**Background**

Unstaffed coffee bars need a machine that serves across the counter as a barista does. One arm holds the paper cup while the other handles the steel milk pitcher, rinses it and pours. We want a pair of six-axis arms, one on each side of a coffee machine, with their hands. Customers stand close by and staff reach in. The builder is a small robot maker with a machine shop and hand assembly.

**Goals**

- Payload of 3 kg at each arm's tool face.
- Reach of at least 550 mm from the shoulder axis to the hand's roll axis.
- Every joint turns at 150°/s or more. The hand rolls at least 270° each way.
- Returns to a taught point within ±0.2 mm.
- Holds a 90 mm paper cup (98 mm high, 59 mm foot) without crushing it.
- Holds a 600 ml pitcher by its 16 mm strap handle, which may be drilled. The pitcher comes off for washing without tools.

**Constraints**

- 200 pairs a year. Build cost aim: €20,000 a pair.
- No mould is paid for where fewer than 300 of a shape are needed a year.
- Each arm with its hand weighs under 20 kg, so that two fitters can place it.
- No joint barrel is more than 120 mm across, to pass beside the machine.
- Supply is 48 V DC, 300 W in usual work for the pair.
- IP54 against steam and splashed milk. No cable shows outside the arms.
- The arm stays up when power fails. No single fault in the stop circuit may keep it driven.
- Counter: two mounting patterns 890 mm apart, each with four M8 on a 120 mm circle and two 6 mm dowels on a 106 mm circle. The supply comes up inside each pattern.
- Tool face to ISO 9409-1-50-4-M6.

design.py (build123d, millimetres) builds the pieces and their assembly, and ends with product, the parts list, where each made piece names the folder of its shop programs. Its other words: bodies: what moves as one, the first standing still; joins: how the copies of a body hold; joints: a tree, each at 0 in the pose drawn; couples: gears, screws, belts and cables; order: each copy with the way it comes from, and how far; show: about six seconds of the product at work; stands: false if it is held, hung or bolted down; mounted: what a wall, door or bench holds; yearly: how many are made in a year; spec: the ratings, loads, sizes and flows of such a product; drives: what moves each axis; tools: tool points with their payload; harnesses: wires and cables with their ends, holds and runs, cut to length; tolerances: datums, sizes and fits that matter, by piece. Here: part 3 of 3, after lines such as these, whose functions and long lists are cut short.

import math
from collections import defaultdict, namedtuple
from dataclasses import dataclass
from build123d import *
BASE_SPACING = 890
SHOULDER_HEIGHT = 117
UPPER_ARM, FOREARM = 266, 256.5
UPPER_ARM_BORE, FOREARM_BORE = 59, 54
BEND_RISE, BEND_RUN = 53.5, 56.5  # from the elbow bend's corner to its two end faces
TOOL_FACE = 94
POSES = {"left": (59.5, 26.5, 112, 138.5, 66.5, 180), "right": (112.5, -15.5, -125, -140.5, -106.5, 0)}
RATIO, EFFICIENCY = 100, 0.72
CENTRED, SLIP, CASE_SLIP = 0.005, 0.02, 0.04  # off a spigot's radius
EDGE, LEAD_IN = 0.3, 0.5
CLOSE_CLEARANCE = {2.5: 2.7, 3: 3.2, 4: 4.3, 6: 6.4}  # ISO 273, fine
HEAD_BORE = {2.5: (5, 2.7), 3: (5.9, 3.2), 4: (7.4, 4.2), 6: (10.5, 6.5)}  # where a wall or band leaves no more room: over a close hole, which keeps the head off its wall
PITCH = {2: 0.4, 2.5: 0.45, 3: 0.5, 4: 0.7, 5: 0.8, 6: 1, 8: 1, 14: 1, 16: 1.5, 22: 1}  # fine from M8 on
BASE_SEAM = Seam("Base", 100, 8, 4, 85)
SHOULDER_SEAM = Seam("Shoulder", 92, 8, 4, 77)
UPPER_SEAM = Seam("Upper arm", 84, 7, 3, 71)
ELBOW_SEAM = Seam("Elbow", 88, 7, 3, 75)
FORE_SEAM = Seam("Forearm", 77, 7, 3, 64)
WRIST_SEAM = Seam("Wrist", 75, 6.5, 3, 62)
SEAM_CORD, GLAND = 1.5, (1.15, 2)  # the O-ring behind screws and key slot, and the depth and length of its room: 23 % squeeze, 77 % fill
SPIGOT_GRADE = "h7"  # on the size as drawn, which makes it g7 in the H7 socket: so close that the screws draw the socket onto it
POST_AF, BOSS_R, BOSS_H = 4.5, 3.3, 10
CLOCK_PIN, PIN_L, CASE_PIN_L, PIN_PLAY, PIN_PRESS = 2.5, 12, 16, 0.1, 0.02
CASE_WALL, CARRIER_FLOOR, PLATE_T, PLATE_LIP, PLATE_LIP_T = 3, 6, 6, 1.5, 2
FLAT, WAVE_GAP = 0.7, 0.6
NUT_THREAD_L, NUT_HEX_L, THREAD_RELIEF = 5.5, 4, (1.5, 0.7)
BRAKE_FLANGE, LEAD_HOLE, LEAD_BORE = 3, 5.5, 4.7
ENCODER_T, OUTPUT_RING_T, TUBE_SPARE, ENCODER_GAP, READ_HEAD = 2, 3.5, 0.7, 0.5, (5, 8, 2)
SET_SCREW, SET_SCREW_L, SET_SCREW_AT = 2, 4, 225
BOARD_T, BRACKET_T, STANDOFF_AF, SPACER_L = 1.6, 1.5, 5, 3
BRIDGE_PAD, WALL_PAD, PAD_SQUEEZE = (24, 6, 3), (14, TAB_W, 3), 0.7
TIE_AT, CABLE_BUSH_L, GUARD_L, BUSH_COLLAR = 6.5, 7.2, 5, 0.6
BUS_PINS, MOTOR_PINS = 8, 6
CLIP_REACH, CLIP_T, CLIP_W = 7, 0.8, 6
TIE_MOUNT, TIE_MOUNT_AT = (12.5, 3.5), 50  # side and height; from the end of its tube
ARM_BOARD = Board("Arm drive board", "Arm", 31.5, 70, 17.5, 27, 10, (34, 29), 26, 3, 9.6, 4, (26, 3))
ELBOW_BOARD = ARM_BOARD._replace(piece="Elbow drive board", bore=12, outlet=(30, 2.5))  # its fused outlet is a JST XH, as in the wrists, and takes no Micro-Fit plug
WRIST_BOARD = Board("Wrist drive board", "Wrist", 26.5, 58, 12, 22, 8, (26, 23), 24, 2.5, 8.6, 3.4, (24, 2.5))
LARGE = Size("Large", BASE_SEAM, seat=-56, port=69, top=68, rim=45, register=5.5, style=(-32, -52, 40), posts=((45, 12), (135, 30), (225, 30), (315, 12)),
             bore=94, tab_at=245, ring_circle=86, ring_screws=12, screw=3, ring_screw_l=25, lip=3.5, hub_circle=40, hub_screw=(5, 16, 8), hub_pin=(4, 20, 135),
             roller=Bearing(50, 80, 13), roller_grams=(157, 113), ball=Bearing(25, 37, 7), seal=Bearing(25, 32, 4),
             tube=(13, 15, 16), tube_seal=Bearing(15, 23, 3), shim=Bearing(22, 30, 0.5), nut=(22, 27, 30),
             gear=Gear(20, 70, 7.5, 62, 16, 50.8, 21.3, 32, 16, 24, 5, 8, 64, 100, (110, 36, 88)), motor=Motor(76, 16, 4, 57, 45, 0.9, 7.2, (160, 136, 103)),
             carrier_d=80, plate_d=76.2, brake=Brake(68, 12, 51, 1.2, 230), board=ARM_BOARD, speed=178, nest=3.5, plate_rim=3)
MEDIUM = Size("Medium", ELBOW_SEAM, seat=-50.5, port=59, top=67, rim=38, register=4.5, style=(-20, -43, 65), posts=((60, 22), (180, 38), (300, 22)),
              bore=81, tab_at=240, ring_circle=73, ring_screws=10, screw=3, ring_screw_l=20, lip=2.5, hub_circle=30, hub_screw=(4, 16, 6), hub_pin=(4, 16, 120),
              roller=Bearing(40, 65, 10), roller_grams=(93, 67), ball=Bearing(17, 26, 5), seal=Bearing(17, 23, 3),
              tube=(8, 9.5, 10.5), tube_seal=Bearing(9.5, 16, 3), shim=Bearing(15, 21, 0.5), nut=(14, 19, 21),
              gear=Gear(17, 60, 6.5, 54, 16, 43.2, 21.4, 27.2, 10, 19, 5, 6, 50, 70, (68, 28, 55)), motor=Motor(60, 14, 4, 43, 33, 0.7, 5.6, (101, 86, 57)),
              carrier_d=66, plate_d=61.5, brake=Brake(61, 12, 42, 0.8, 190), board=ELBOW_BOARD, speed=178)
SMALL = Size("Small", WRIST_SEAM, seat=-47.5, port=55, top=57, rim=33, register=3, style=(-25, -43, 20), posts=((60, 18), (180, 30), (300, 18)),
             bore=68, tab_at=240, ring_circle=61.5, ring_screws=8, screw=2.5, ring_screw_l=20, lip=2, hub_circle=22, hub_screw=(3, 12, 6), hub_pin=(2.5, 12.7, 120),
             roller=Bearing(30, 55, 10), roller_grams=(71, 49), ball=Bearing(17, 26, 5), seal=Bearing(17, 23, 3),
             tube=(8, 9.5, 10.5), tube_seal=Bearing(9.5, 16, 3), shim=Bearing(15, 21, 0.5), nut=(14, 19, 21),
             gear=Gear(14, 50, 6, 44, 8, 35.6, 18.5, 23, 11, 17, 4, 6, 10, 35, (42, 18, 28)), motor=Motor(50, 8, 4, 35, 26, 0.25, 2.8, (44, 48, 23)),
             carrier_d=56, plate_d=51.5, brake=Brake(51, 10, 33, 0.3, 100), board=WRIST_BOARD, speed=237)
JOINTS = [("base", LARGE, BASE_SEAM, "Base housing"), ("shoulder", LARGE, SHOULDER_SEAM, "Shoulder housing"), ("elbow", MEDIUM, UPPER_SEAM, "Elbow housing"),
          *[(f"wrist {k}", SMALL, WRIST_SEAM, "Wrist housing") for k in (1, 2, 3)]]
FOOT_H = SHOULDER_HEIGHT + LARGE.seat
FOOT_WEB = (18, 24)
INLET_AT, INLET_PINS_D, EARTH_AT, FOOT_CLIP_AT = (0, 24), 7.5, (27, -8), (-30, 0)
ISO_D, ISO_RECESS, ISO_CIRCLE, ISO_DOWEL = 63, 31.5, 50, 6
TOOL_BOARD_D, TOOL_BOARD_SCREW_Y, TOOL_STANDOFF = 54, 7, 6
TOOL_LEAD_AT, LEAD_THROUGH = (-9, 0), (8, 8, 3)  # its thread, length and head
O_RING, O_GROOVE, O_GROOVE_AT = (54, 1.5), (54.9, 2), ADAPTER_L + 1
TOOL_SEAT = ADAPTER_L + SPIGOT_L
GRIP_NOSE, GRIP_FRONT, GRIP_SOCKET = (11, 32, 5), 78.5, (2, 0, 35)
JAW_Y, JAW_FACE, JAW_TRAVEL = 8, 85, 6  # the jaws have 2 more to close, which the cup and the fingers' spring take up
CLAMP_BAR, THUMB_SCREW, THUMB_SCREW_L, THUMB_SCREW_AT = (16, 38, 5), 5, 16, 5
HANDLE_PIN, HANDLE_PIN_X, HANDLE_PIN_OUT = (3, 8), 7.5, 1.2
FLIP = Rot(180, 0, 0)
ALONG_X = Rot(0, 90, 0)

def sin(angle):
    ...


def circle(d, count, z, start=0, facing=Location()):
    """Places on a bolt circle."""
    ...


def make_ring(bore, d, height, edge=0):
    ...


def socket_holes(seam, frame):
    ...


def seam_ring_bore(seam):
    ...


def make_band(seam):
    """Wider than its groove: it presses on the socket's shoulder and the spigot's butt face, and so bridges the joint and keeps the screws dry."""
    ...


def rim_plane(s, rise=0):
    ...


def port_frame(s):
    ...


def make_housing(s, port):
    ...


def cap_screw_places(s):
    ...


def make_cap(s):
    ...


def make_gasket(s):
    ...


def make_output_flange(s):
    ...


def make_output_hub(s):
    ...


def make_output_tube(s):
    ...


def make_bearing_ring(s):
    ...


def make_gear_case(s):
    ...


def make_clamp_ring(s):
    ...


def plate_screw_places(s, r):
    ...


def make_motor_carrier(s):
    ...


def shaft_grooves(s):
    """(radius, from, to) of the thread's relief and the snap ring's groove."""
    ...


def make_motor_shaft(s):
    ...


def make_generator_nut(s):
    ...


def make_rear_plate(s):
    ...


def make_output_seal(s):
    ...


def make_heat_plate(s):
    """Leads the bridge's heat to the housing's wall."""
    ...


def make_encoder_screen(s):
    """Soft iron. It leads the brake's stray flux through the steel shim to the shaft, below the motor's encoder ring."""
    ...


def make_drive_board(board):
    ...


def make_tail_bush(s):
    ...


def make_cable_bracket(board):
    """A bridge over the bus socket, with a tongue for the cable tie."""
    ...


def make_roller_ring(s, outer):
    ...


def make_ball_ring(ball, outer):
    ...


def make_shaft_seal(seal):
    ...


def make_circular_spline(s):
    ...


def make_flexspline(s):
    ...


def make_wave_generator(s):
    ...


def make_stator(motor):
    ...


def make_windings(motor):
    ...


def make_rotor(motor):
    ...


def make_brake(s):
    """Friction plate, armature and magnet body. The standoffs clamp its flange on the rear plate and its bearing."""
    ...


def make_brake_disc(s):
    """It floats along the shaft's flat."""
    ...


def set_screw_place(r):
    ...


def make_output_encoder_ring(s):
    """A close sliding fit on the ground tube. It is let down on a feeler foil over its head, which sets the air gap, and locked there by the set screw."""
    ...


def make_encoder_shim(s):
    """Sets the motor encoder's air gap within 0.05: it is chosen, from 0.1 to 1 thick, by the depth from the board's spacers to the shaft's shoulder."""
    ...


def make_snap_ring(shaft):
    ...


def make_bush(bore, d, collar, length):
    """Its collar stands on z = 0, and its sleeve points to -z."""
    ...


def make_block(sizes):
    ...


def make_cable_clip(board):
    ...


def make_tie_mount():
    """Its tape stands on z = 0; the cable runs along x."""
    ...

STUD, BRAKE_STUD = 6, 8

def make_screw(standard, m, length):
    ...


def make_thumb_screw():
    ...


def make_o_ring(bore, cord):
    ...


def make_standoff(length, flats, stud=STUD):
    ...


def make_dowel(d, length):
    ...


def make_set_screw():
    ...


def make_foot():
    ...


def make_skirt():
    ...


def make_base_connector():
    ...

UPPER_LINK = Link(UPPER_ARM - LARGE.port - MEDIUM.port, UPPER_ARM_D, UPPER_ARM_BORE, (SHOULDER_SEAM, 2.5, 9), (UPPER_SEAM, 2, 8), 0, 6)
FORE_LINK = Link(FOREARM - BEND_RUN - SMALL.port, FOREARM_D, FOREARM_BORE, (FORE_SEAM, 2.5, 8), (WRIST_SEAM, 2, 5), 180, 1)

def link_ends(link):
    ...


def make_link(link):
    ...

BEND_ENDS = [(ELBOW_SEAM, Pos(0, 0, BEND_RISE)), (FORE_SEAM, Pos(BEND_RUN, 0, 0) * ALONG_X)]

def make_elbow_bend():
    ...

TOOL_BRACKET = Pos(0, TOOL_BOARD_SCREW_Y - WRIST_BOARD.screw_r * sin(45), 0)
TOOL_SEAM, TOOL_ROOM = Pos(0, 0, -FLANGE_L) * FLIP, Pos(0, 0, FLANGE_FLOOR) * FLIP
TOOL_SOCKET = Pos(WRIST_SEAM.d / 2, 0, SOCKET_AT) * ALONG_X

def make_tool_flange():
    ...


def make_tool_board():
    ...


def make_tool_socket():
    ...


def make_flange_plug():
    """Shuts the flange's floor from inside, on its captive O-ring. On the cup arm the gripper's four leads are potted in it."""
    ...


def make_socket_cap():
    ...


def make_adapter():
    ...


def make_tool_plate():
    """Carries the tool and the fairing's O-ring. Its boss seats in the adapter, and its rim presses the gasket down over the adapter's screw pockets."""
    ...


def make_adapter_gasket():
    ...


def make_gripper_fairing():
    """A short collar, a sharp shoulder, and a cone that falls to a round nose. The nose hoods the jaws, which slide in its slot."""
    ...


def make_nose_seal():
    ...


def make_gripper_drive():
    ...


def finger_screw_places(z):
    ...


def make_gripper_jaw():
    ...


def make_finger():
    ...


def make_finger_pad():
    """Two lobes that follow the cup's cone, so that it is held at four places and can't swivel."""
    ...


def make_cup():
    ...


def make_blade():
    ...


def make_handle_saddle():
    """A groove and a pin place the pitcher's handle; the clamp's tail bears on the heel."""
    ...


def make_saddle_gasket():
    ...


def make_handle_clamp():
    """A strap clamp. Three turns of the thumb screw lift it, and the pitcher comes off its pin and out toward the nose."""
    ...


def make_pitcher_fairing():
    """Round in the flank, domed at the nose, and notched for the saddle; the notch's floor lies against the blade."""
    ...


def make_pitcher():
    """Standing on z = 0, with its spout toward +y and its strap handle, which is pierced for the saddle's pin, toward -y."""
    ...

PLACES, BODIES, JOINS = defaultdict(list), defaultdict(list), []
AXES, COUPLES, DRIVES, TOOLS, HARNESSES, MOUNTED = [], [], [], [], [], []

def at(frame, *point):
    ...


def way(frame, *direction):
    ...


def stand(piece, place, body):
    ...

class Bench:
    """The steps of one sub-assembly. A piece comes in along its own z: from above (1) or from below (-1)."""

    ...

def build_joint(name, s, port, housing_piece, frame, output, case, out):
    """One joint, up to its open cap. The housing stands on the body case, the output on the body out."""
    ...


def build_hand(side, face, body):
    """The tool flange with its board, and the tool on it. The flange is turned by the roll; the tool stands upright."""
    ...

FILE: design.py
def build_arm(side, base, line):
    q = POSES[side]
    shoulder, upper, fore, wrist1, wrist2, tool = (f"{side} {link}" for link in ("shoulder link", "upper arm", "forearm", "wrist link 1", "wrist link 2", "tool"))
    outputs = [base * Pos(0, 0, SHOULDER_HEIGHT)]
    frames = [outputs[0] * Rot(0, 0, q[0])]
    outputs.append(frames[0] * port_frame(LARGE) * Pos(0, 0, -LARGE.seat))
    frames.append(outputs[1] * Rot(0, 0, 180 + q[1]))
    frames.append(frames[1] * Pos(UPPER_ARM, 0, 0) * Rot(0, 0, 180))
    outputs.append(frames[2] * Rot(0, 0, 180 + q[2]))
    bend = outputs[2] * Pos(0, 0, MEDIUM.seat - BEND_RISE)
    frames.append(bend * Pos(FOREARM, 0, 0) * Rot(0, 180, 0))
    for angle in q[3:5]:
        outputs.append(frames[-1] * Rot(0, 0, angle))
        frames.append(outputs[-1] * Pos(0, 0, SMALL.seat - SMALL.port) * Rot(0, -90, 0))
    outputs.append(frames[-1] * Rot(0, 0, -q[5]))
    face = frames[-1] * Pos(0, 0, -TOOL_FACE) * FLIP
    cases, outs = (shoulder, upper, upper, fore, wrist1, wrist2), ("table", shoulder, fore, wrist1, wrist2, tool)
    seams = []

    def close(seam, place, body, bench=line):
        seams.append((seam, place, body))
        bench.radial(f"Cap screw M{seam.screw}x{2 * seam.screw + 2}", socket_holes(seam, place).places, body, HEAD_BORE[seam.screw][1])

    def tube(piece, link, place, body):
        pinned = Bench(f"{side} {piece.lower()}")
        copy = pinned.put(piece, place, body)
        for seam, end in link_ends(link):
            pinned.key_pin(seam, place * end, copy, body)
        mount = link is UPPER_LINK and pinned.together([stand("Tie mount", place * UPPER_TIE, body)], place, travel=70)[0]
        if mount:
            JOINS.append([mount, copy, "glue"])
        line.fit(pinned, place, travel=20)
        return mount

    footing = Bench(f"{side} foot")
    MOUNTED.append(foot := footing.put("Foot", base, "table"))
    inlet = footing.put("Base connector", base * Pos(*INLET_AT, FOOT_WEB[0]), "table", -1)
    earth = footing.put("Button screw M3x6", base * Pos(*EARTH_AT, FOOT_WEB[1] + 0.8), "table")
    foot_clip = footing.put("Arm cable clip", base * FOOT_CLIP, "table")
    footing.put("Button screw M2.5x10", base * FOOT_CLIP * Pos(0, 0, 2 * CLIP_T), "table")
    footing.o_ring(BASE_SEAM, base * Pos(0, 0, FOOT_H), "table")
    line.fit(footing, base)
    line.put("Skirt", base, "table", travel=70, join=(foot, "rests"))  # it lies on the table, and the foot only centres it

    groups, joints = zip(*[build_joint(f"{side} {name}", *kind, *where) for (name, *kind), *where in zip(JOINTS, frames, outputs, cases, outs)])
    ports = [j.frame * port_frame(j.size) for j in joints]
    pair = Bench(f"{side} base and shoulder")
    pair.fit(groups[0], base)
    pair.fit(groups[1], ports[0], travel=20)
    close(BASE_SEAM, ports[0], shoulder, pair)
    line.fit(pair, base, travel=20)
    close(BASE_SEAM, base * Pos(0, 0, FOOT_H), "table")
    mount = tube("Upper arm tube", UPPER_LINK, ports[1], upper)
    close(SHOULDER_SEAM, ports[1], upper)
    line.fit(groups[2], ports[2], -1, 20)
    close(UPPER_SEAM, ports[2], upper)
    corner = Bench(f"{side} elbow bend")
    corner.put("Elbow bend", bend, fore)
    for seam, end in BEND_ENDS:
        corner.o_ring(seam, bend * end, fore)
    line.fit(corner, bend, -1, 20)
    close(ELBOW_SEAM, bend * BEND_ENDS[0][1], fore)
    tube("Forearm tube", FORE_LINK, bend * BEND_ENDS[1][1], fore)
    close(FORE_SEAM, bend * BEND_ENDS[1][1], fore)
    for k in (3, 4, 5):
        line.fit(groups[k], ports[k], -1, 12)
        close(WRIST_SEAM, ports[k], cases[k])
    hand, hand_parts = build_hand(side, face, tool)
    line.fit(hand, face, travel=12)
    close(WRIST_SEAM, face * TOOL_SEAM, tool)

    for joint, body in zip(joints, cases):
        s = joint.size
        line.together([stand(f"{s.name} gasket", joint.frame * rim_plane(s).location, body)], joint.frame, travel=45)
        line.put(f"{s.name} cap", joint.frame, body, travel=45)
        line.screws("Button screw M3x8", [joint.frame * p for p in cap_screw_places(s)], body)
    for seam, place, body in seams:  # each band waits on the link beside its seam, and is then stretched over the screws
        line.steps.append({"put": [stand(f"{seam.name} band", place, body)], "in_place": "opened"})
    wire_arm(side, base, (inlet, earth, foot_clip), joints, mount, bend, hand_parts)


# Wiring
#
# 48 V   from the controller's cabinet by the base connector, passed on from drive to drive on two wires and two contacts a pole: 3.1 A in usual work.
#        At rated torque and full speed a large joint takes 6.3 A, the elbow 5, a wrist 1.35 and the tool 0.4, together 22 A.
#        The cabinet's electronic breaker passes 10 A without end and 25 A for 4 s, and its chopper takes the braking energy.
#        Beyond the elbow wires and contacts bear 6 A a pole. A 5 A fuse at the elbow board's outlet, where they begin, guards them all; the tool board has 1 A.
# The stop button has two channels, each with its own relay contact, fuse and wire. Either alone shuts all gates and all six brakes, without any processor.
# SAFE   channel 1: 48 V behind a 2 A fuse, 0.85 A at most. It alone feeds the brakes and the 12 V rails, and no turning motor can feed it back.
# PERMIT channel 2: 24 V behind a 0.5 A fuse, 3 mA. On each drive it passes the bridge's enable and the brake's release through two AND gates.
#        Every board measures both. A bridge from 48 V or SAFE shows at once in PERMIT's level, and one from 48 V to SAFE when the controller
#        opens each channel in turn before a start; it then refuses to run, and opens its breaker.
# 12 V   on each drive board, from SAFE by a step-down converter, 0.05 A: three gate drivers and the brake switch's driver.
#        47 ohms ahead of its input capacitor damp the cable, so that it doesn't ring when the relay closes.
# 3.3 V  on each board, from 48 V by a step-down converter, 0.08 A: processor, CAN transceiver and, on a drive, three current amplifiers and two soldered encoder read heads
# 24 V   on the tool board, from its step-down converter, 0.6 A: the gripper (J2) and the M8 socket (J3)
# Each motor hangs on its board's bridge (J3) by two wires and two contacts a phase; peak torque takes 11.1, 7.8 and 5.4 A.
# Each brake hangs on a low-side switch (J4), which pulses it down to 1.5 W once it is open. The earth wire ends on the foot.
# The bus is eight fine-stranded PTFE wires without a jacket, greased in the hollow shafts. CANH and CANL are a twisted pair of 20 mm lay,
# and the others are laid up loosely round it, so that each supply wire runs beside its return.

FOOT_CLIP = Pos(*FOOT_CLIP_AT, FOOT_WEB[1]) * Rot(0, 0, -90)
UPPER_TIE = Pos(-math.sqrt(UPPER_ARM_BORE ** 2 - (TIE_MOUNT[0] / 2) ** 2) / 2, 0, UPPER_LINK.length - TIE_MOUNT_AT) * ALONG_X
PLUG_OUT = {"Arm": 8, "Wrist": 2.8}
LIKE_PLUGS = "both bus sockets carry the same nets on the same pins"
BUS_NETS = (("+48V", "red"), ("+48V", "red"), ("GND", "black"), ("GND", "black"), ("CANH", "yellow"), ("CANL", "green"), ("SAFE", "orange"), ("PERMIT", "violet"))
# From the base to the tool: gauge of the four supply wires, most amps without end, free lengths
BUS = [(20, 10, (65, 210, 24)), (20, 10, (32, 195, 24)), (20, 9.5, (32, 145, 101)), (22, 4.5, (28, 415, 23)), (24, 3.1, (28, 160, 20)), (24, 1.8, (28, 160, 20)), (24, 0.4, (20, 145, 20))]
FUSED = {3: "+48V>OUTLET", 6: "INLET>+48V"}  # the runs that meet a fuse: the elbow's and the tool board's
LEADS = {"Large": (20, 37, 23), "Medium": (20, 40, 25), "Small": (24, 37, 23)}  # the motor's gauge; free lengths to motor and brake
EARTH_LEAD, SOCKET_LEAD, GRIPPER_LEADS = 55, 27, (35, 48)
BRAKE_SOCKET_Y = {"Arm": 11.5, "Wrist": 8}


def plug(board, ref, **more):
    return {"board": board, "ref": ref, **more}


def bus_plug(j, ref, **more):
    alike = j.size.board.outlet[1] == j.size.board.pitch
    return plug(j.board, ref, **({"keyed": LIKE_PLUGS} if alike else {}), **more)


def wire_end(on, by, place, pitch):
    return {"on": on, "by": by, "at": at(place, 0, 0, 0), "out": way(place, 0, 0, 1), "row": way(place, 1, 0, 0), "pitch": pitch}


def round_end(on, by, place, d, count):
    """An end whose wires stand in a circle."""
    return {"on": on, "by": by, "at": at(place, 0, 0, 0), "out": way(place, 0, 0, 1), "pins": {str(k): at(place * p, 0, 0, 0) for k, p in enumerate(circle(d, count, 0), 1)}}


def clip_hold(clip, place, board):
    return {"by": clip, "at": at(place, 0, CLIP_REACH, board.bus / 2 + CLIP_T), "along": way(place, 1, 0, 0)}


def lead(name, after, unit, socket, length, points, wires):
    HARNESSES.append({"name": name, "after": after, "ends": {"unit": unit, "plug": socket}, "runs": [["unit", length, *points, "plug"]],
                      "wires": [[net, f"plug.{pin}", f"unit.{pin}", wire, amps] for pin, (net, wire, amps) in enumerate(wires, 1)]})


def wire_joint(j):
    s, frame = j.size, j.frame
    gauge, to_motor, to_brake = LEADS[s.name]
    back, brake_y = s.board.mouth + PLUG_OUT[s.board.name], BRAKE_SOCKET_Y[s.board.name]
    lead(f"{j.name} motor", f"@{j.name} board", round_end(j.windings, "lead", frame * Pos(0, -s.lead_r, s.coil1), 2.9, MOTOR_PINS), plug(j.board, "J3", fitted_in_place=True), to_motor,
         [at(frame, 0, -s.lead_r, s.plate1), at(frame, 0, -back - 4.5, s.heat1)],
         [(leg, f"AWG{gauge} PTFE flex {colour}", s.motor.amps / 2) for leg, colour in zip("UVW", ("brown", "black", "grey")) for _ in range(2)])
    coil = frame * Rot(0, 0, 180 - math.degrees(math.asin(brake_y / (s.brake.d / 2)))) * Pos(s.brake.d / 2 - 2, 0, s.plate1 + 7) * ALONG_X * Rot(0, 0, 90)
    lead(f"{j.name} brake", f"@{j.name} board", wire_end(j.brake, "lead", coil, 1.2), plug(j.board, "J4"), to_brake,
         [at(frame, -s.board.half - 6, brake_y, s.heat1)], [("SAFE", "AWG24 PTFE red", 0.13), ("BRAKE", "AWG24 PTFE blue", 0.13)])


def over_bracket(top, board, bracket):
    """The bus from a socket back over its bracket: points, hold, and a point on toward the axis. top: the board's face."""
    over = board.bridge + BRACKET_T + board.bus / 2
    tie = {"tie": bracket, "at": at(top, 0, board.screw_r * sin(45) + TIE_AT, over), "along": way(top, 0, 1, 0)}
    return [at(top, 0, board.mouth + PLUG_OUT[board.name] + 4.5, over - 4.5)], tie, at(top, 0, 8, over + 1)


def by_tube(j):
    """The bus from a board out through the hollow shaft: end, points, hold, points. Its crimped contacts are threaded, and get their housing at the open cap."""
    s, frame = j.size, j.frame
    loop, tie, onward = over_bracket(frame * Pos(0, 0, s.board1), s.board, j.bracket)
    return bus_plug(j, "J2", fitted_in_place=True), loop, tie, [onward, *[at(frame, 0, 0, z) for z in (s.tube1 - 1, 0, s.web)]]


def by_port(j):
    """The bus from a board down the cartridge and out through the side port."""
    s, frame = j.size, j.frame
    return (bus_plug(j, "J1"), [at(frame, max(s.board.mouth + PLUG_OUT[s.board.name] + 4.5, s.carrier_r + 3), 0, s.heat1)],
            clip_hold(j.clip, frame * plate_screw_places(s, s.carrier_r)[0], s.board), [at(frame, s.carrier_r + 9, 0, 5)])


def bus(name, after, then, k, start, end, between=()):
    """Plugged and held at its start on the bench, and threaded on to its far end as the group then is fitted."""
    gauge, amps, lengths = BUS[k]
    (first, out, first_hold, onward), (last, into, last_hold, before) = start, end
    wires = [(gauge, amps / 2)] * 4 + [(26, 0.05)] * 2 + [(26, 0.85), (26, 0.01)]
    HARNESSES.append({"name": name, "after": after, "ends": {"near": first, "far": {"after": then, **last}}, "holds": {"first": first_hold, "last": {"after": then, **last_hold}},
                      "runs": [{"via": ["near", lengths[0], *out, "first", lengths[1], *onward, *between, *before[::-1], "last", lengths[2], *into[::-1], "far"], "cover": "twisted"}],
                      "wires": [[FUSED.get(k, net) if net == "+48V" else net, f"near.{pin}", f"far.{pin}", f"AWG{size} PTFE flex {'twisted pair ' * ('CAN' in net)}{colour}", load]
                                for pin, ((net, colour), (size, load)) in enumerate(zip(BUS_NETS, wires), 1)]})
    return HARNESSES[-1]


def wire_arm(side, base, foot_parts, joints, mount, bend, hand_parts):
    (inlet, earth, foot_clip), (flange, board, bracket, socket, through, gripper) = foot_parts, hand_parts
    for j in joints:
        wire_joint(j)
    floor = base * Pos(0, 0, FOOT_WEB[1])
    supply = (round_end(inlet, "solder", floor * Pos(*INLET_AT, 1), INLET_PINS_D, BUS_PINS + 1), [at(floor, -6, 23, 20), at(floor, -21, 14, 8)],
              clip_hold(foot_clip, base * FOOT_CLIP, ARM_BOARD), [at(floor, -17, -14, 5), at(floor, -4, -8, 17)])
    harness = bus(f"{side} supply", foot_clip, f"@{side} base and shoulder", 0, supply, by_tube(joints[0]))
    harness["ends"]["earth"] = {"on": earth, "by": "ring M3", "at": at(floor, *EARTH_AT, 0), "out": way(floor, 0, 1, 0), "row": way(floor, 0, 0, 1)}
    harness["runs"].append(["near", EARTH_LEAD, at(floor, 9, 24, 16), at(floor, 24, 15, 5), "earth"])
    harness["wires"].append(["PE", f"near.{BUS_PINS + 1}", "earth.1", "AWG18 silicone green-yellow"])
    bus(f"{side} shoulder bus", joints[0].clip, f"@{side} shoulder", 1, by_port(joints[0]), by_tube(joints[1]))
    stuck = joints[1].frame * port_frame(LARGE) * UPPER_TIE
    tie = {"tie": mount, "at": at(stuck, 0, 0, TIE_MOUNT[1] + ARM_BOARD.bus / 2 + 0.3), "along": way(stuck, 1, 0, 0), "after": f"@{side} upper arm tube"}
    bus(f"{side} elbow bus", joints[1].clip, f"@{side} elbow", 2, by_port(joints[1]),
        (bus_plug(joints[2], "J1"), [at(joints[2].frame, MEDIUM.case_r + 5, 0, z) for z in (MEDIUM.heat1, MEDIUM.plate1 + 3)], tie, []))
    bus(f"{side} wrist 1 bus", joints[3].clip, f"@{side} wrist 1", 3, by_port(joints[3]), by_tube(joints[2]), [at(bend, FOREARM / 2, 0, 0), at(bend, 15, 0, 15)])
    for k in (4, 5):
        bus(f"{joints[k].name} bus", joints[k].clip, f"@{joints[k].name}", k, by_port(joints[k]), by_tube(joints[k - 1]))
    top, potted = flange * TOOL_ROOM * Pos(0, 0, TOOL_STANDOFF + BOARD_T), flange * TOOL_ROOM * Pos(*TOOL_LEAD_AT, 0)
    bus(f"{side} tool bus", bracket, f"@{side} hand", 6, (plug(board, "J1"), *over_bracket(top * TOOL_BRACKET, WRIST_BOARD, bracket)[:2], []), by_tube(joints[5]))
    lead(f"{side} tool socket", board, wire_end(socket, "lead", flange * TOOL_SOCKET * Pos(0, 0, -9) * FLIP * Rot(0, 0, 90), 0.8), plug(board, "J3", fitted_in_place=True), SOCKET_LEAD,
         [at(top, 17, -4, 15)], [(net, f"AWG28 PTFE {colour}", 0.2) for net, colour in zip("GND +24V DO1 DO2 DI1 DI2 AI1 AI2".split(), "white brown green yellow grey pink blue red".split())])
    if gripper:
        wires = [(net, f"AWG26 PTFE {colour}", 0.4) for net, colour in (("+24V", "red"), *BUS_NETS[3:6])]
        inner, outer = (round_end(through, "lead", potted * place, 2, len(wires)) for place in (Pos(0, 0, LEAD_THROUGH[2]), Pos(0, 0, -LEAD_THROUGH[1]) * FLIP))
        lead("gripper feed", board, inner, plug(board, "J2", fitted_in_place=True), GRIPPER_LEADS[0], [at(top, *TOOL_LEAD_AT, 4), at(top, -9, -6, 16)], wires)
        mouth = flange * Rot(0, 0, -POSES[side][5]) * Pos(GRIP_SOCKET) * ALONG_X * Rot(0, 0, 90)
        lead("gripper", gripper, outer, {**wire_end(gripper, "JST GH 4", mouth, 1.25), "fitted_in_place": True}, GRIPPER_LEADS[1], [at(flange, *TOOL_LEAD_AT, TOOL_SEAT)], wires)


def pose(side, *angles):
    return {f"{side} {joint[0]}": angle for joint, angle in zip(JOINTS, angles)}


SHOW = [{"move": {**pose("left", -28, -17, 7.5, -9.5, 62), **pose("right", 4, 20, 29, 49, -10)}, "seconds": 1.1},
        {"move": pose("right", 22.5, 16.5, 32, 48.5, -28.5, 180), "seconds": 1.3},
        {"move": {"left wrist 3": 12, "right wrist 3": 245}, "seconds": 1.2},
        {"move": {"left wrist 3": 0, "right wrist 3": 180}, "seconds": 0.8},
        {"move": {**pose("left", -14.5, -1.5, 2.5, 1, 23.5), **pose("right", 4, 20, 29, 49, -10)}, "seconds": 1.2},
        {"move": {"finger 1": JAW_TRAVEL, "finger 2": JAW_TRAVEL}, "seconds": 0.5}]

LINE = Bench()
for arm_side, sign in (("left", -1), ("right", 1)):
    build_arm(arm_side, Pos(sign * BASE_SPACING / 2, 0, 0), LINE)
LINE.together(["Paper cup-1"], Location(), travel=100)


# The list of pieces

GUNMETAL, CHARCOAL = "#6a6766 paint", "#454446 paint"
CAST, WROUGHT = "aluminium A356", "aluminium 6061-T6"
STANDARDS = {"Cap": "ISO4762", "Button": "ISO7380", "Countersunk": "ISO10642"}
PIECES = {}


def made(name, material, finish, **more):
    PIECES[name] = {"folder": name.lower().replace(" ", "_").replace(".", "_"), "material": material, "finish": finish, **more}


def bought(name, what, material, finish, grams, **more):
    PIECES[name] = {"bought": what, "material": material, "finish": finish, "grams": grams, **more}


def thread(male, d, place, length):
    return {"male": male, "d": d, "pitch": PITCH[d], "from": at(place, 0, 0, 0), "to": at(place, 0, 0, -length)}


def list_joint_pieces(s):
    size, gear, motor = s.name, s.gear, s.motor
    made(f"{size} cap", "PC-ABS", GUNMETAL)
    made(f"{size} gasket", "foam", "black rubber")
    made(f"{size} output flange", "aluminium 7075-T6", "#6a6766 anodised aluminium")
    made(f"{size} output seal", "rubber NBR", "black rubber")
    made(f"{size} heat plate", "aluminium 1050-H14", "aluminium")
    made(f"{size} encoder screen", "steel DC01", "zinc steel")
    made(f"{size} output tube", "stainless steel 420", "stainless steel")
    for part in ("bearing ring", "gear case", "output hub", "clamp ring"):
        made(f"{size} {part}", "steel C45", "blackened steel")
    made(f"{size} motor shaft", "steel C45", "blackened steel", threads=[thread(True, s.nut[0], Pos(0, 0, s.shaft0) * FLIP, shaft_grooves(s)[0][1] - s.shaft0)])
    made(f"Generator nut M{s.nut[0]}", "steel C45", "blackened steel", threads=[thread(False, s.nut[0], Location(), NUT_THREAD_L)])
    for part in ("motor carrier", "rear plate"):
        made(f"{size} {part}", WROUGHT, "aluminium")
    made(s.board.piece, "FR4", "green")
    made(f"Tail bush {s.tube[1]}", "PA6", "white plastic")
    made(f"{s.board.name} cable bracket", "PA6", "white plastic")
    bought(f"{s.board.name} cable clip", f"nylon P-clip {s.board.bus} mm, {CLIP_W} wide, M2.5", "PA6", "white plastic", 0.2)
    reducer = f"strain wave reducer, high-torque cup component set {gear.size} with large-bore wave generator, {RATIO} to 1, mean torque to {gear.rated} N m"
    for part, material, grams in zip(("circular spline", "flexspline", "wave generator"), ("cast iron", "alloy steel", "bearing steel"), gear.grams):
        bought(f"{size} {part}", reducer, material, "bright steel", grams)
    kit = f"frameless torque motor {motor.d} x {motor.stack}, bore {motor.bore}, {motor.torque} N m, 48 V"
    for part, material, finish, grams in zip(("stator", "windings", "rotor"), ("laminated silicon steel", "copper, potted", "steel ring with neodymium magnets"), ("steel", "copper", "nickel"), motor.grams):
        bought(f"{size} {part}", kit, material, finish, grams)
    for part, grams in zip(("outer", "inner"), s.roller_grams):
        bought(f"{size} roller bearing {part} ring", "crossed roller bearing {} x {} x {}, sealed".format(*s.roller), "bearing steel", "ground steel", grams)
        PIECES[f"Ball bearing {s.ball.bore} {part} ring"] = {"bought": {17: "BEARING 6803", 25: "BEARING 6805"}[s.ball.bore]}
    brake = f"thin spring-applied brake {s.brake.torque} N m, 48 V 6 W, bore {s.ball.bore}, {s.brake.d} x {s.brake.height}"
    bought(f"{size} brake", brake, "steel", "zinc steel", round(0.9 * s.brake.grams))
    bought(f"{size} brake disc", brake, "steel with friction lining", "dark grey steel", round(0.1 * s.brake.grams))
    bought(f"{size} motor encoder ring", f"magnetic encoder ring {s.board.rings[0]}, bore {s.shim.bore}, two tracks", "steel and ferrite", "dark grey steel", 6)
    bought(f"{size} output encoder ring", f"magnetic encoder ring {s.board.rings[1]}, bore {s.tube[1]}, two tracks, tapped hub", "steel and ferrite", "dark grey steel", 8,
           threads=[thread(False, SET_SCREW, set_screw_place(s.board.rings[1] / 2), (s.board.rings[1] - s.tube[1]) / 2)])
    for seal in (s.seal, s.tube_seal):
        bought(f"Shaft seal {seal.bore}", "rotary shaft seal {} x {} x {}, type G, nbr".format(*seal), "rubber NBR", "black rubber", round(seal.d / 16, 1))
    bought(f"Snap ring {s.ball.bore}", f"snap ring SW{s.ball.bore} for shafts, circlip without lugs", "spring steel", "blackened steel", round(0.05 * s.ball.bore, 1), flexible=True)
    bought(f"Wave washer {s.ball.d}", f"wave spring washer for a {s.ball.d} mm bearing seat, free height 1.5, 30 N", "spring steel", "steel", 0.5, flexible=True)
    bought(f"Cable bush {s.tube[0]}", f"flanged nylon bush {s.tube[0]} x {s.tube[0] + 0.8} x {CABLE_BUSH_L}", "PA6", "black plastic", round(0.013 * s.tube[0], 2))
    bought(f"Tube guard {s.tube[0]}", f"flanged nylon bush {s.tube[0] - 1} x {s.tube[0] - 0.2} x {GUARD_L}", "PA6", "black plastic", round(0.008 * s.tube[0], 2))
    bought(f"Encoder shim {s.shim.bore}", "shim ring {} x {} x {}, steel, DIN 988".format(*s.shim), "steel", "steel", round(0.05 * s.shim.bore, 1))
    for pin, length in ((s.hub_pin[0], PIN_L), (CLOCK_PIN, CASE_PIN_L)):
        bought(f"Hardened pin {pin}x{length}", f"hardened dowel pin {pin} m6 x {length}, steel, ISO 8734", "hardened steel, 60 HRC", "ground steel", round(0.0062 * length * pin ** 2, 2))


for joint_size in (LARGE, MEDIUM, SMALL):
    list_joint_pieces(joint_size)
for piece in ("Base housing", "Shoulder housing", "Elbow housing", "Wrist housing", "Elbow bend"):
    made(piece, CAST, GUNMETAL)
for piece in ("Foot", "Upper arm tube", "Forearm tube", "Tool flange", "Tool adapter"):
    made(piece, WROUGHT, GUNMETAL)
made("Tool plate", WROUGHT, "black anodised aluminium")
made("Adapter gasket", "foam", "black rubber")
for piece in ("Pitcher blade", "Handle saddle", "Handle clamp"):
    made(piece, WROUGHT, CHARCOAL)
for piece in ("Gripper fairing", "Pitcher fairing"):
    made(piece, "PA12", "#555355 paint")
# The output's head keeps its count of turns without power, while the brake holds the joint; the controller keeps a copy
for piece, turns in (("Motor read head", "single-turn"), ("Output read head", "multi-turn with non-volatile counter")):
    bought(piece, f"magnetic encoder read head, absolute 18 bit, {turns}, SPI, 3.3 V, solder-down module", "FR4", "black plastic", 0.2)
for piece, pad in (("Bridge gap pad", BRIDGE_PAD), ("Wall gap pad", WALL_PAD)):
    bought(piece, "thermal gap pad {} x {} x {}, adhesive on one side and a sliding film on the other".format(*pad), "silicone", "grey rubber", 1.3)
bought("Board spacer", f"aluminium round spacer M3 x {SPACER_L}, plain, outside 6", "aluminium", "aluminium", 0.16)
made("Skirt", "aluminium 3003-H14", CHARCOAL)
made("Tool board", "FR4", "green")
made("Cup finger", "stainless steel 420", "#26282c paint")
made("Finger pad", "rubber NBR", "black rubber")
made("Nose seal", "rubber NBR", "black rubber")
made("Saddle gasket", "foam", "black rubber")
GRIPPER = "electric parallel gripper actuator 24 V 0.4 A, CAN, 20 N, stroke 16, self-locking"  # draws current only while its jaws move
bought("Gripper drive", GRIPPER, "aluminium", "black anodised aluminium", 120)
bought("Gripper jaw", GRIPPER, "steel", "blackened steel", 5, threads=[thread(False, 3, place, 6.5) for place in finger_screw_places(0)])
bought("Lead bush", "flanged nylon bush 4.7 x 5.3 x 6.6", "PA6", "black plastic", 0.05)
bought("Tie mount", "self-adhesive cable tie mount, narrow", "PA6", "white plastic", 0.15)
for piece, what, grams in (("Lead-through", "potted wire lead-through M8x1 with O-ring, 4 leads AWG26, IP67", 4), ("Blanking plug", "blanking plug M8x1 with O-ring, IP67", 5)):
    bought(piece, what, "stainless steel 303", "stainless steel", grams, threads=[thread(True, LEAD_THROUGH[0], Location(), LEAD_THROUGH[1])])
# Its pins carry the eight wires of the bus and earth, for the controller's own cable only
bought("Base connector", "circular connector M16, 9 pins, panel plug, 60 V, 5 A a pin", "nickel-plated brass", "nickel", 20, threads=[thread(True, 16, Pos(0, 0, 7), 7)])
bought("Tool socket", "circular connector M8 A, 8 pins, panel, front mount, with leads, 30 V, 1.5 A", "nickel-plated brass", "nickel", 6, threads=[thread(True, 8, Location(), 8), thread(True, 8, Pos(0, 0, 9), 6)])
bought("Socket cap", "M8 screw-on dust cap", "aluminium", GUNMETAL, 1.5, threads=[thread(False, 8, Pos(0, 0, 3) * FLIP, 6.2)])
bought("Paper cup", "paper cup 90 x 98", "card", "#d8432c paint", 10, prop=True, inside="#f3ecd8 paint")
bought("Milk pitcher", "milk pitcher 600 ml, pierced handle", "stainless steel 304", "chrome", 230)
bought("Thumb screw", f"knurled thumb screw M{THUMB_SCREW} x {THUMB_SCREW_L}, flat head", "stainless steel 303", "stainless steel", 12,
       threads=[thread(True, THUMB_SCREW, Location(), THUMB_SCREW_L)])
for piece, what in (("Saddle screw", "ISO4762 M4x16 A2"), ("Handle pin", "ISO2338 {}x{} A2".format(*HANDLE_PIN))):
    PIECES[piece] = {"bought": what, "material": "stainless steel 304", "finish": "stainless steel"}
PIECES["Adapter O-ring"] = {"bought": "ORING {}x{}".format(*O_RING)}

for link_seam in (BASE_SEAM, SHOULDER_SEAM, UPPER_SEAM, ELBOW_SEAM, FORE_SEAM, WRIST_SEAM):
    PIECES[f"{link_seam.name} O-ring"] = {"bought": f"ORING {seam_ring_bore(link_seam)}x{SEAM_CORD}"}
PIECES["Ring set screw"] = {"bought": f"ISO4026 M{SET_SCREW}x{SET_SCREW_L}"}
PIECES["Dowel"] = {"bought": "ISO2338 6x12"}
for piece in PLACES:
    kind, last = piece.split()[0], piece.split()[-1]
    if last == "band":
        made(piece, "rubber NBR", "black plastic")
    elif " screw " in piece:
        PIECES[piece] = {"bought": f"{STANDARDS[kind]} {last}"}
    elif kind == "Key":
        PIECES[piece] = {"bought": f"ISO2338 {last}"}
    elif piece.startswith(("Standoff", "Cap post")):
        stud = BRAKE_STUD if kind == "Standoff" and int(last) != TOOL_STANDOFF else STUD
        bought(piece, f"male-female hexagon standoff M3 x {last} + {stud}, {STANDOFF_AF if kind == 'Standoff' else POST_AF} across flats, steel", "steel", "zinc steel", round(0.14 * int(last), 1),
               threads=[thread(True, 3, Location(), stud), thread(False, 3, Pos(0, 0, int(last)), min(int(last) - 0.5, 8))])


def spigot_limits(*ends):
    return {"features": [{"at": at(frame, 0, seam.spigot / 2 - CENTRED, -seam.band / 2), "size": SPIGOT_GRADE} for seam, frame in ends]}


TOLERANCES = {**{f"{s.name} output flange": spigot_limits((s.seam, Pos(0, 0, s.seat))) for s in (LARGE, MEDIUM, SMALL)},
              "Upper arm tube": spigot_limits(*link_ends(UPPER_LINK)), "Forearm tube": spigot_limits(*link_ends(FORE_LINK))}


def copies(piece, shape):
    return [place * shape for place in PLACES[piece]]


if __name__ == "__main__":
    assembly = Compound(children=[
        *copies("Foot", make_foot()),  # Foot
        *copies("Skirt", make_skirt()),  # Skirt
        *copies("Base housing", make_housing(LARGE, BASE_SEAM)),  # Base housing
        *copies("Shoulder housing", make_housing(LARGE, SHOULDER_SEAM)),  # Shoulder housing
        *copies("Upper arm tube", make_link(UPPER_LINK)),  # Upper arm tube
        *copies("Elbow housing", make_housing(MEDIUM, UPPER_SEAM)),  # Elbow housing
        *copies("Elbow bend", make_elbow_bend()),  # Elbow bend
        *copies("Forearm tube", make_link(FORE_LINK)),  # Forearm tube
        *copies("Wrist housing", make_housing(SMALL, WRIST_SEAM)),  # Wrist housing
        *copies("Base band", make_band(BASE_SEAM)),  # Base band
        *copies("Shoulder band", make_band(SHOULDER_SEAM)),  # Shoulder band
        *copies("Upper arm band", make_band(UPPER_SEAM)),  # Upper arm band
        *copies("Elbow band", make_band(ELBOW_SEAM)),  # Elbow band
        *copies("Forearm band", make_band(FORE_SEAM)),  # Forearm band
        *copies("Wrist band", make_band(WRIST_SEAM)),  # Wrist band
        *copies("Base O-ring", make_o_ring(seam_ring_bore(BASE_SEAM), SEAM_CORD)),  # Base O-ring
        *copies("Shoulder O-ring", make_o_ring(seam_ring_bore(SHOULDER_SEAM), SEAM_CORD)),  # Shoulder O-ring
        *copies("Upper arm O-ring", make_o_ring(seam_ring_bore(UPPER_SEAM), SEAM_CORD)),  # Upper arm O-ring
        *copies("Elbow O-ring", make_o_ring(seam_ring_bore(ELBOW_SEAM), SEAM_CORD)),  # Elbow O-ring
        *copies("Forearm O-ring", make_o_ring(seam_ring_bore(FORE_SEAM), SEAM_CORD)),  # Forearm O-ring
        *copies("Wrist O-ring", make_o_ring(seam_ring_bore(WRIST_SEAM), SEAM_CORD)),  # Wrist O-ring
        *copies("Large cap", make_cap(LARGE)),  # Large cap
        *copies("Large gasket", make_gasket(LARGE)),  # Large gasket
        *copies("Large output flange", make_output_flange(LARGE)),  # Large output flange
        *copies("Large output seal", make_output_seal(LARGE)),  # Large output seal
        *copies("Large bearing ring", make_bearing_ring(LARGE)),  # Large bearing ring
        *copies("Large output hub", make_output_hub(LARGE)),  # Large output hub
        *copies("Large output tube", make_output_tube(LARGE)),  # Large output tube
        *copies("Large clamp ring", make_clamp_ring(LARGE)),  # Large clamp ring
        *copies("Large gear case", make_gear_case(LARGE)),  # Large gear case
        *copies("Large motor carrier", make_motor_carrier(LARGE)),  # Large motor carrier
        *copies("Large motor shaft", make_motor_shaft(LARGE)),  # Large motor shaft
        *copies("Large rear plate", make_rear_plate(LARGE)),  # Large rear plate
        *copies("Large heat plate", make_heat_plate(LARGE)),  # Large heat plate
        *copies("Large encoder screen", make_encoder_screen(LARGE)),  # Large encoder screen
        *copies("Large circular spline", make_circular_spline(LARGE)),  # Large circular spline
        *copies("Large flexspline", make_flexspline(LARGE)),  # Large flexspline
        *copies("Large wave generator", make_wave_generator(LARGE)),  # Large wave generator
        *copies("Large brake", make_brake(LARGE)),  # Large brake
        *copies("Large brake disc", make_brake_disc(LARGE)),  # Large brake disc
        *copies("Large stator", make_stator(LARGE.motor)),  # Large stator
        *copies("Large windings", make_windings(LARGE.motor)),  # Large windings
        *copies("Large rotor", make_rotor(LARGE.motor)),  # Large rotor
        *copies("Large roller bearing outer ring", make_roller_ring(LARGE, outer=True)),  # Large roller bearing outer ring
        *copies("Large roller bearing inner ring", make_roller_ring(LARGE, outer=False)),  # Large roller bearing inner ring
        *copies("Large motor encoder ring", make_ring(LARGE.shim.bore, LARGE.board.rings[0], ENCODER_T, EDGE)),  # Large motor encoder ring
        *copies("Large output encoder ring", make_output_encoder_ring(LARGE)),  # Large output encoder ring
        *copies("Medium cap", make_cap(MEDIUM)),  # Medium cap
        *copies("Medium gasket", make_gasket(MEDIUM)),  # Medium gasket
        *copies("Medium output flange", make_output_flange(MEDIUM)),  # Medium output flange
        *copies("Medium output seal", make_output_seal(MEDIUM)),  # Medium output seal
        *copies("Medium bearing ring", make_bearing_ring(MEDIUM)),  # Medium bearing ring
        *copies("Medium output hub", make_output_hub(MEDIUM)),  # Medium output hub
        *copies("Medium output tube", make_output_tube(MEDIUM)),  # Medium output tube
        *copies("Medium clamp ring", make_clamp_ring(MEDIUM)),  # Medium clamp ring
        *copies("Medium gear case", make_gear_case(MEDIUM)),  # Medium gear case
        *copies("Medium motor carrier", make_motor_carrier(MEDIUM)),  # Medium motor carrier
        *copies("Medium motor shaft", make_motor_shaft(MEDIUM)),  # Medium motor shaft
        *copies("Medium rear plate", make_rear_plate(MEDIUM)),  # Medium rear plate
        *copies("Medium heat plate", make_heat_plate(MEDIUM)),  # Medium heat plate
        *copies("Medium encoder screen", make_encoder_screen(MEDIUM)),  # Medium encoder screen
        *copies("Medium circular spline", make_circular_spline(MEDIUM)),  # Medium circular spline
        *copies("Medium flexspline", make_flexspline(MEDIUM)),  # Medium flexspline
        *copies("Medium wave generator", make_wave_generator(MEDIUM)),  # Medium wave generator
        *copies("Medium brake", make_brake(MEDIUM)),  # Medium brake
        *copies("Medium brake disc", make_brake_disc(MEDIUM)),  # Medium brake disc
        *copies("Medium stator", make_stator(MEDIUM.motor)),  # Medium stator
        *copies("Medium windings", make_windings(MEDIUM.motor)),  # Medium windings
        *copies("Medium rotor", make_rotor(MEDIUM.motor)),  # Medium rotor
        *copies("Medium roller bearing outer ring", make_roller_ring(MEDIUM, outer=True)),  # Medium roller bearing outer ring
        *copies("Medium roller bearing inner ring", make_roller_ring(MEDIUM, outer=False)),  # Medium roller bearing inner ring
        *copies("Medium motor encoder ring", make_ring(MEDIUM.shim.bore, MEDIUM.board.rings[0], ENCODER_T, EDGE)),  # Medium motor encoder ring
        *copies("Medium output encoder ring", make_output_encoder_ring(MEDIUM)),  # Medium output encoder ring
        *copies("Small cap", make_cap(SMALL)),  # Small cap
        *copies("Small gasket", make_gasket(SMALL)),  # Small gasket
        *copies("Small output flange", make_output_flange(SMALL)),  # Small output flange
        *copies("Small output seal", make_output_seal(SMALL)),  # Small output seal
        *copies("Small bearing ring", make_bearing_ring(SMALL)),  # Small bearing ring
        *copies("Small output hub", make_output_hub(SMALL)),  # Small output hub
        *copies("Small output tube", make_output_tube(SMALL)),  # Small output tube
        *copies("Small clamp ring", make_clamp_ring(SMALL)),  # Small clamp ring
        *copies("Small gear case", make_gear_case(SMALL)),  # Small gear case
        *copies("Small motor carrier", make_motor_carrier(SMALL)),  # Small motor carrier
        *copies("Small motor shaft", make_motor_shaft(SMALL)),  # Small motor shaft
        *copies("Small rear plate", make_rear_plate(SMALL)),  # Small rear plate
        *copies("Small heat plate", make_heat_plate(SMALL)),  # Small heat plate
        *copies("Small encoder screen", make_encoder_screen(SMALL)),  # Small encoder screen
        *copies("Small circular spline", make_circular_spline(SMALL)),  # Small circular spline
        *copies("Small flexspline", make_flexspline(SMALL)),  # Small flexspline
        *copies("Small wave generator", make_wave_generator(SMALL)),  # Small wave generator
        *copies("Small brake", make_brake(SMALL)),  # Small brake
        *copies("Small brake disc", make_brake_disc(SMALL)),  # Small brake disc
        *copies("Small stator", make_stator(SMALL.motor)),  # Small stator
        *copies("Small windings", make_windings(SMALL.motor)),  # Small windings
        *copies("Small rotor", make_rotor(SMALL.motor)),  # Small rotor
        *copies("Small roller bearing outer ring", make_roller_ring(SMALL, outer=True)),  # Small roller bearing outer ring
        *copies("Small roller bearing inner ring", make_roller_ring(SMALL, outer=False)),  # Small roller bearing inner ring
        *copies("Small motor encoder ring", make_ring(SMALL.shim.bore, SMALL.board.rings[0], ENCODER_T, EDGE)),  # Small motor encoder ring
        *copies("Small output encoder ring", make_output_encoder_ring(SMALL)),  # Small output encoder ring
        *copies("Ball bearing 25 outer ring", make_ball_ring(LARGE.ball, outer=True)),  # Ball bearing 25 outer ring
        *copies("Ball bearing 25 inner ring", make_ball_ring(LARGE.ball, outer=False)),  # Ball bearing 25 inner ring
        *copies("Shaft seal 25", make_shaft_seal(LARGE.seal)),  # Shaft seal 25
        *copies("Wave washer 37", make_ring(LARGE.ball.d - 4, LARGE.ball.d - 0.4, WAVE_GAP)),  # Wave washer 37
        *copies("Cable bush 13", make_bush(LARGE.tube[0], LARGE.tube[0] + 0.8, LARGE.tube[0] + 3, CABLE_BUSH_L)),  # Cable bush 13
        *copies("Tube guard 13", make_bush(LARGE.tube[0] - 1, LARGE.tube[0] - 0.2, LARGE.tube[1] - 0.2, GUARD_L)),  # Tube guard 13
        *copies("Tail bush 15", make_tail_bush(LARGE)),  # Tail bush 15
        *copies("Encoder shim 22", make_encoder_shim(LARGE)),  # Encoder shim 22
        *copies("Generator nut M22", make_generator_nut(LARGE)),  # Generator nut M22
        *copies("Shaft seal 15", make_shaft_seal(LARGE.tube_seal)),  # Shaft seal 15
        *copies("Snap ring 25", make_snap_ring(LARGE.ball.bore)),  # Snap ring 25
        *copies("Ball bearing 17 outer ring", make_ball_ring(SMALL.ball, outer=True)),  # Ball bearing 17 outer ring
        *copies("Ball bearing 17 inner ring", make_ball_ring(SMALL.ball, outer=False)),  # Ball bearing 17 inner ring
        *copies("Shaft seal 17", make_shaft_seal(SMALL.seal)),  # Shaft seal 17
        *copies("Wave washer 26", make_ring(SMALL.ball.d - 4, SMALL.ball.d - 0.4, WAVE_GAP)),  # Wave washer 26
        *copies("Cable bush 8", make_bush(SMALL.tube[0], SMALL.tube[0] + 0.8, SMALL.tube[0] + 3, CABLE_BUSH_L)),  # Cable bush 8
        *copies("Tube guard 8", make_bush(SMALL.tube[0] - 1, SMALL.tube[0] - 0.2, SMALL.tube[1] - 0.2, GUARD_L)),  # Tube guard 8
        *copies("Tail bush 9.5", make_tail_bush(SMALL)),  # Tail bush 9.5
        *copies("Encoder shim 15", make_encoder_shim(SMALL)),  # Encoder shim 15
        *copies("Generator nut M14", make_generator_nut(SMALL)),  # Generator nut M14
        *copies("Shaft seal 9.5", make_shaft_seal(SMALL.tube_seal)),  # Shaft seal 9.5
        *copies("Snap ring 17", make_snap_ring(SMALL.ball.bore)),  # Snap ring 17
        *copies("Arm drive board", make_drive_board(ARM_BOARD)),  # Arm drive board
        *copies("Elbow drive board", make_drive_board(ELBOW_BOARD)),  # Elbow drive board
        *copies("Arm cable bracket", make_cable_bracket(ARM_BOARD)),  # Arm cable bracket
        *copies("Wrist drive board", make_drive_board(WRIST_BOARD)),  # Wrist drive board
        *copies("Wrist cable bracket", make_cable_bracket(WRIST_BOARD)),  # Wrist cable bracket
        *copies("Motor read head", make_block(READ_HEAD)),  # Motor read head
        *copies("Output read head", make_block(READ_HEAD)),  # Output read head
        *copies("Lead bush", make_bush(LEAD_BORE, LEAD_HOLE - 0.2, LEAD_HOLE + 1.5, PLATE_T + BUSH_COLLAR)),  # Lead bush
        *copies("Bridge gap pad", make_block(BRIDGE_PAD)),  # Bridge gap pad
        *copies("Wall gap pad", make_block(WALL_PAD)),  # Wall gap pad
        *copies("Board spacer", make_ring(CLOSE_CLEARANCE[3], 6, SPACER_L)),  # Board spacer
        *copies("Arm cable clip", make_cable_clip(ARM_BOARD)),  # Arm cable clip
        *copies("Wrist cable clip", make_cable_clip(WRIST_BOARD)),  # Wrist cable clip
        *copies("Tie mount", make_tie_mount()),  # Tie mount
        *copies("Base connector", make_base_connector()),  # Base connector
        *copies("Tool flange", make_tool_flange()),  # Tool flange
        *copies("Tool board", make_tool_board()),  # Tool board
        *copies("Tool socket", make_tool_socket()),  # Tool socket
        *copies("Socket cap", make_socket_cap()),  # Socket cap
        *copies("Lead-through", make_flange_plug()),  # Lead-through
        *copies("Blanking plug", make_flange_plug()),  # Blanking plug
        *copies("Key pin 3x8", make_dowel(3, 8)),  # Key pin 3x8
        *copies("Key pin 4x10", make_dowel(4, 10)),  # Key pin 4x10
        *copies("Hardened pin 2.5x12", make_dowel(2.5, PIN_L)),  # Hardened pin 2.5x12
        *copies("Hardened pin 2.5x16", make_dowel(CLOCK_PIN, CASE_PIN_L)),  # Hardened pin 2.5x16
        *copies("Hardened pin 4x12", make_dowel(4, PIN_L)),  # Hardened pin 4x12
        *copies("Ring set screw", make_set_screw()),  # Ring set screw
        *copies("Dowel", make_dowel(ISO_DOWEL, 12)),  # Dowel
        *copies("Tool adapter", make_adapter()),  # Tool adapter
        *copies("Adapter gasket", make_adapter_gasket()),  # Adapter gasket
        *copies("Tool plate", make_tool_plate()),  # Tool plate
        *copies("Adapter O-ring", make_o_ring(O_GROOVE[0], O_RING[1])),  # Adapter O-ring
        *copies("Gripper drive", make_gripper_drive()),  # Gripper drive
        *copies("Gripper jaw", make_gripper_jaw()),  # Gripper jaw
        *copies("Gripper fairing", make_gripper_fairing()),  # Gripper fairing
        *copies("Nose seal", make_nose_seal()),  # Nose seal
        *copies("Cup finger", make_finger()),  # Cup finger
        *copies("Finger pad", make_finger_pad()),  # Finger pad
        *copies("Paper cup", make_cup()),  # Paper cup
        *copies("Pitcher blade", make_blade()),  # Pitcher blade
        *copies("Pitcher fairing", make_pitcher_fairing()),  # Pitcher fairing
        *copies("Handle saddle", make_handle_saddle()),  # Handle saddle
        *copies("Saddle gasket", make_saddle_gasket()),  # Saddle gasket
        *copies("Saddle screw", make_screw("ISO4762", 4, 16)),  # Saddle screw
        *copies("Handle pin", make_dowel(*HANDLE_PIN)),  # Handle pin
        *copies("Handle clamp", make_handle_clamp()),  # Handle clamp
        *copies("Milk pitcher", make_pitcher()),  # Milk pitcher
        *copies("Thumb screw", make_thumb_screw()),  # Thumb screw
        *copies("Button screw M2.5x10", make_screw("ISO7380", 2.5, 10)),  # Button screw M2.5x10
        *copies("Button screw M3x12", make_screw("ISO7380", 3, 12)),  # Button screw M3x12
        *copies("Button screw M3x16", make_screw("ISO7380", 3, 16)),  # Button screw M3x16
        *copies("Button screw M3x20", make_screw("ISO7380", 3, 20)),  # Button screw M3x20
        *copies("Button screw M3x6", make_screw("ISO7380", 3, 6)),  # Button screw M3x6
        *copies("Button screw M3x8", make_screw("ISO7380", 3, 8)),  # Button screw M3x8
        *copies("Cap post 12", make_standoff(12, POST_AF)),  # Cap post 12
        *copies("Cap post 18", make_standoff(18, POST_AF)),  # Cap post 18
        *copies("Cap post 22", make_standoff(22, POST_AF)),  # Cap post 22
        *copies("Cap post 30", make_standoff(30, POST_AF)),  # Cap post 30
        *copies("Cap post 38", make_standoff(38, POST_AF)),  # Cap post 38
        *copies("Cap screw M2.5x20", make_screw("ISO4762", 2.5, 20)),  # Cap screw M2.5x20
        *copies("Cap screw M3x12", make_screw("ISO4762", 3, 12)),  # Cap screw M3x12
        *copies("Cap screw M3x16", make_screw("ISO4762", 3, 16)),  # Cap screw M3x16
        *copies("Cap screw M3x20", make_screw("ISO4762", 3, 20)),  # Cap screw M3x20
        *copies("Cap screw M3x25", make_screw("ISO4762", 3, 25)),  # Cap screw M3x25
        *copies("Cap screw M3x8", make_screw("ISO4762", 3, 8)),  # Cap screw M3x8
        *copies("Cap screw M4x10", make_screw("ISO4762", 4, 10)),  # Cap screw M4x10
        *copies("Cap screw M4x12", make_screw("ISO4762", 4, 12)),  # Cap screw M4x12
        *copies("Cap screw M4x16", make_screw("ISO4762", 4, 16)),  # Cap screw M4x16
        *copies("Cap screw M5x12", make_screw("ISO4762", 5, 12)),  # Cap screw M5x12
        *copies("Cap screw M5x16", make_screw("ISO4762", 5, 16)),  # Cap screw M5x16
        *copies("Cap screw M6x16", make_screw("ISO4762", 6, 16)),  # Cap screw M6x16
        *copies("Countersunk screw M2.5x8", make_screw("ISO10642", 2.5, 8)),  # Countersunk screw M2.5x8
        *copies("Standoff 10", make_standoff(10, STANDOFF_AF, BRAKE_STUD)),  # Standoff 10
        *copies("Standoff 8", make_standoff(8, STANDOFF_AF, BRAKE_STUD)),  # Standoff 8
        *copies("Standoff 6", make_standoff(6, STANDOFF_AF)),  # Standoff 6
    ])

product = {
    "name": "Two-arm coffee robot: a pair of six-axis collaborative arms",
    "yearly": 200,
    "pieces": {name: PIECES[name] for name in PLACES},
    "bodies": dict(BODIES),
    "joins": JOINS,
    "joints": AXES,
    "couples": COUPLES,
    "drives": DRIVES,
    "tools": TOOLS,
    "harnesses": HARNESSES,
    "tolerances": TOLERANCES,
    "order": LINE.steps,
    "show": SHOW,
    "stands": False,
    "mounted": MOUNTED,
    # Two arms of 16 kg, and an estimated 1.3 kg of tools and skirts
    "spec": {"grams": 33300, "volts": 48, "watts": 300, "ip": 54, "mates": [["Tool flange-1", "PCD 50"], ["Foot-1", "PCD 120"]]},
}
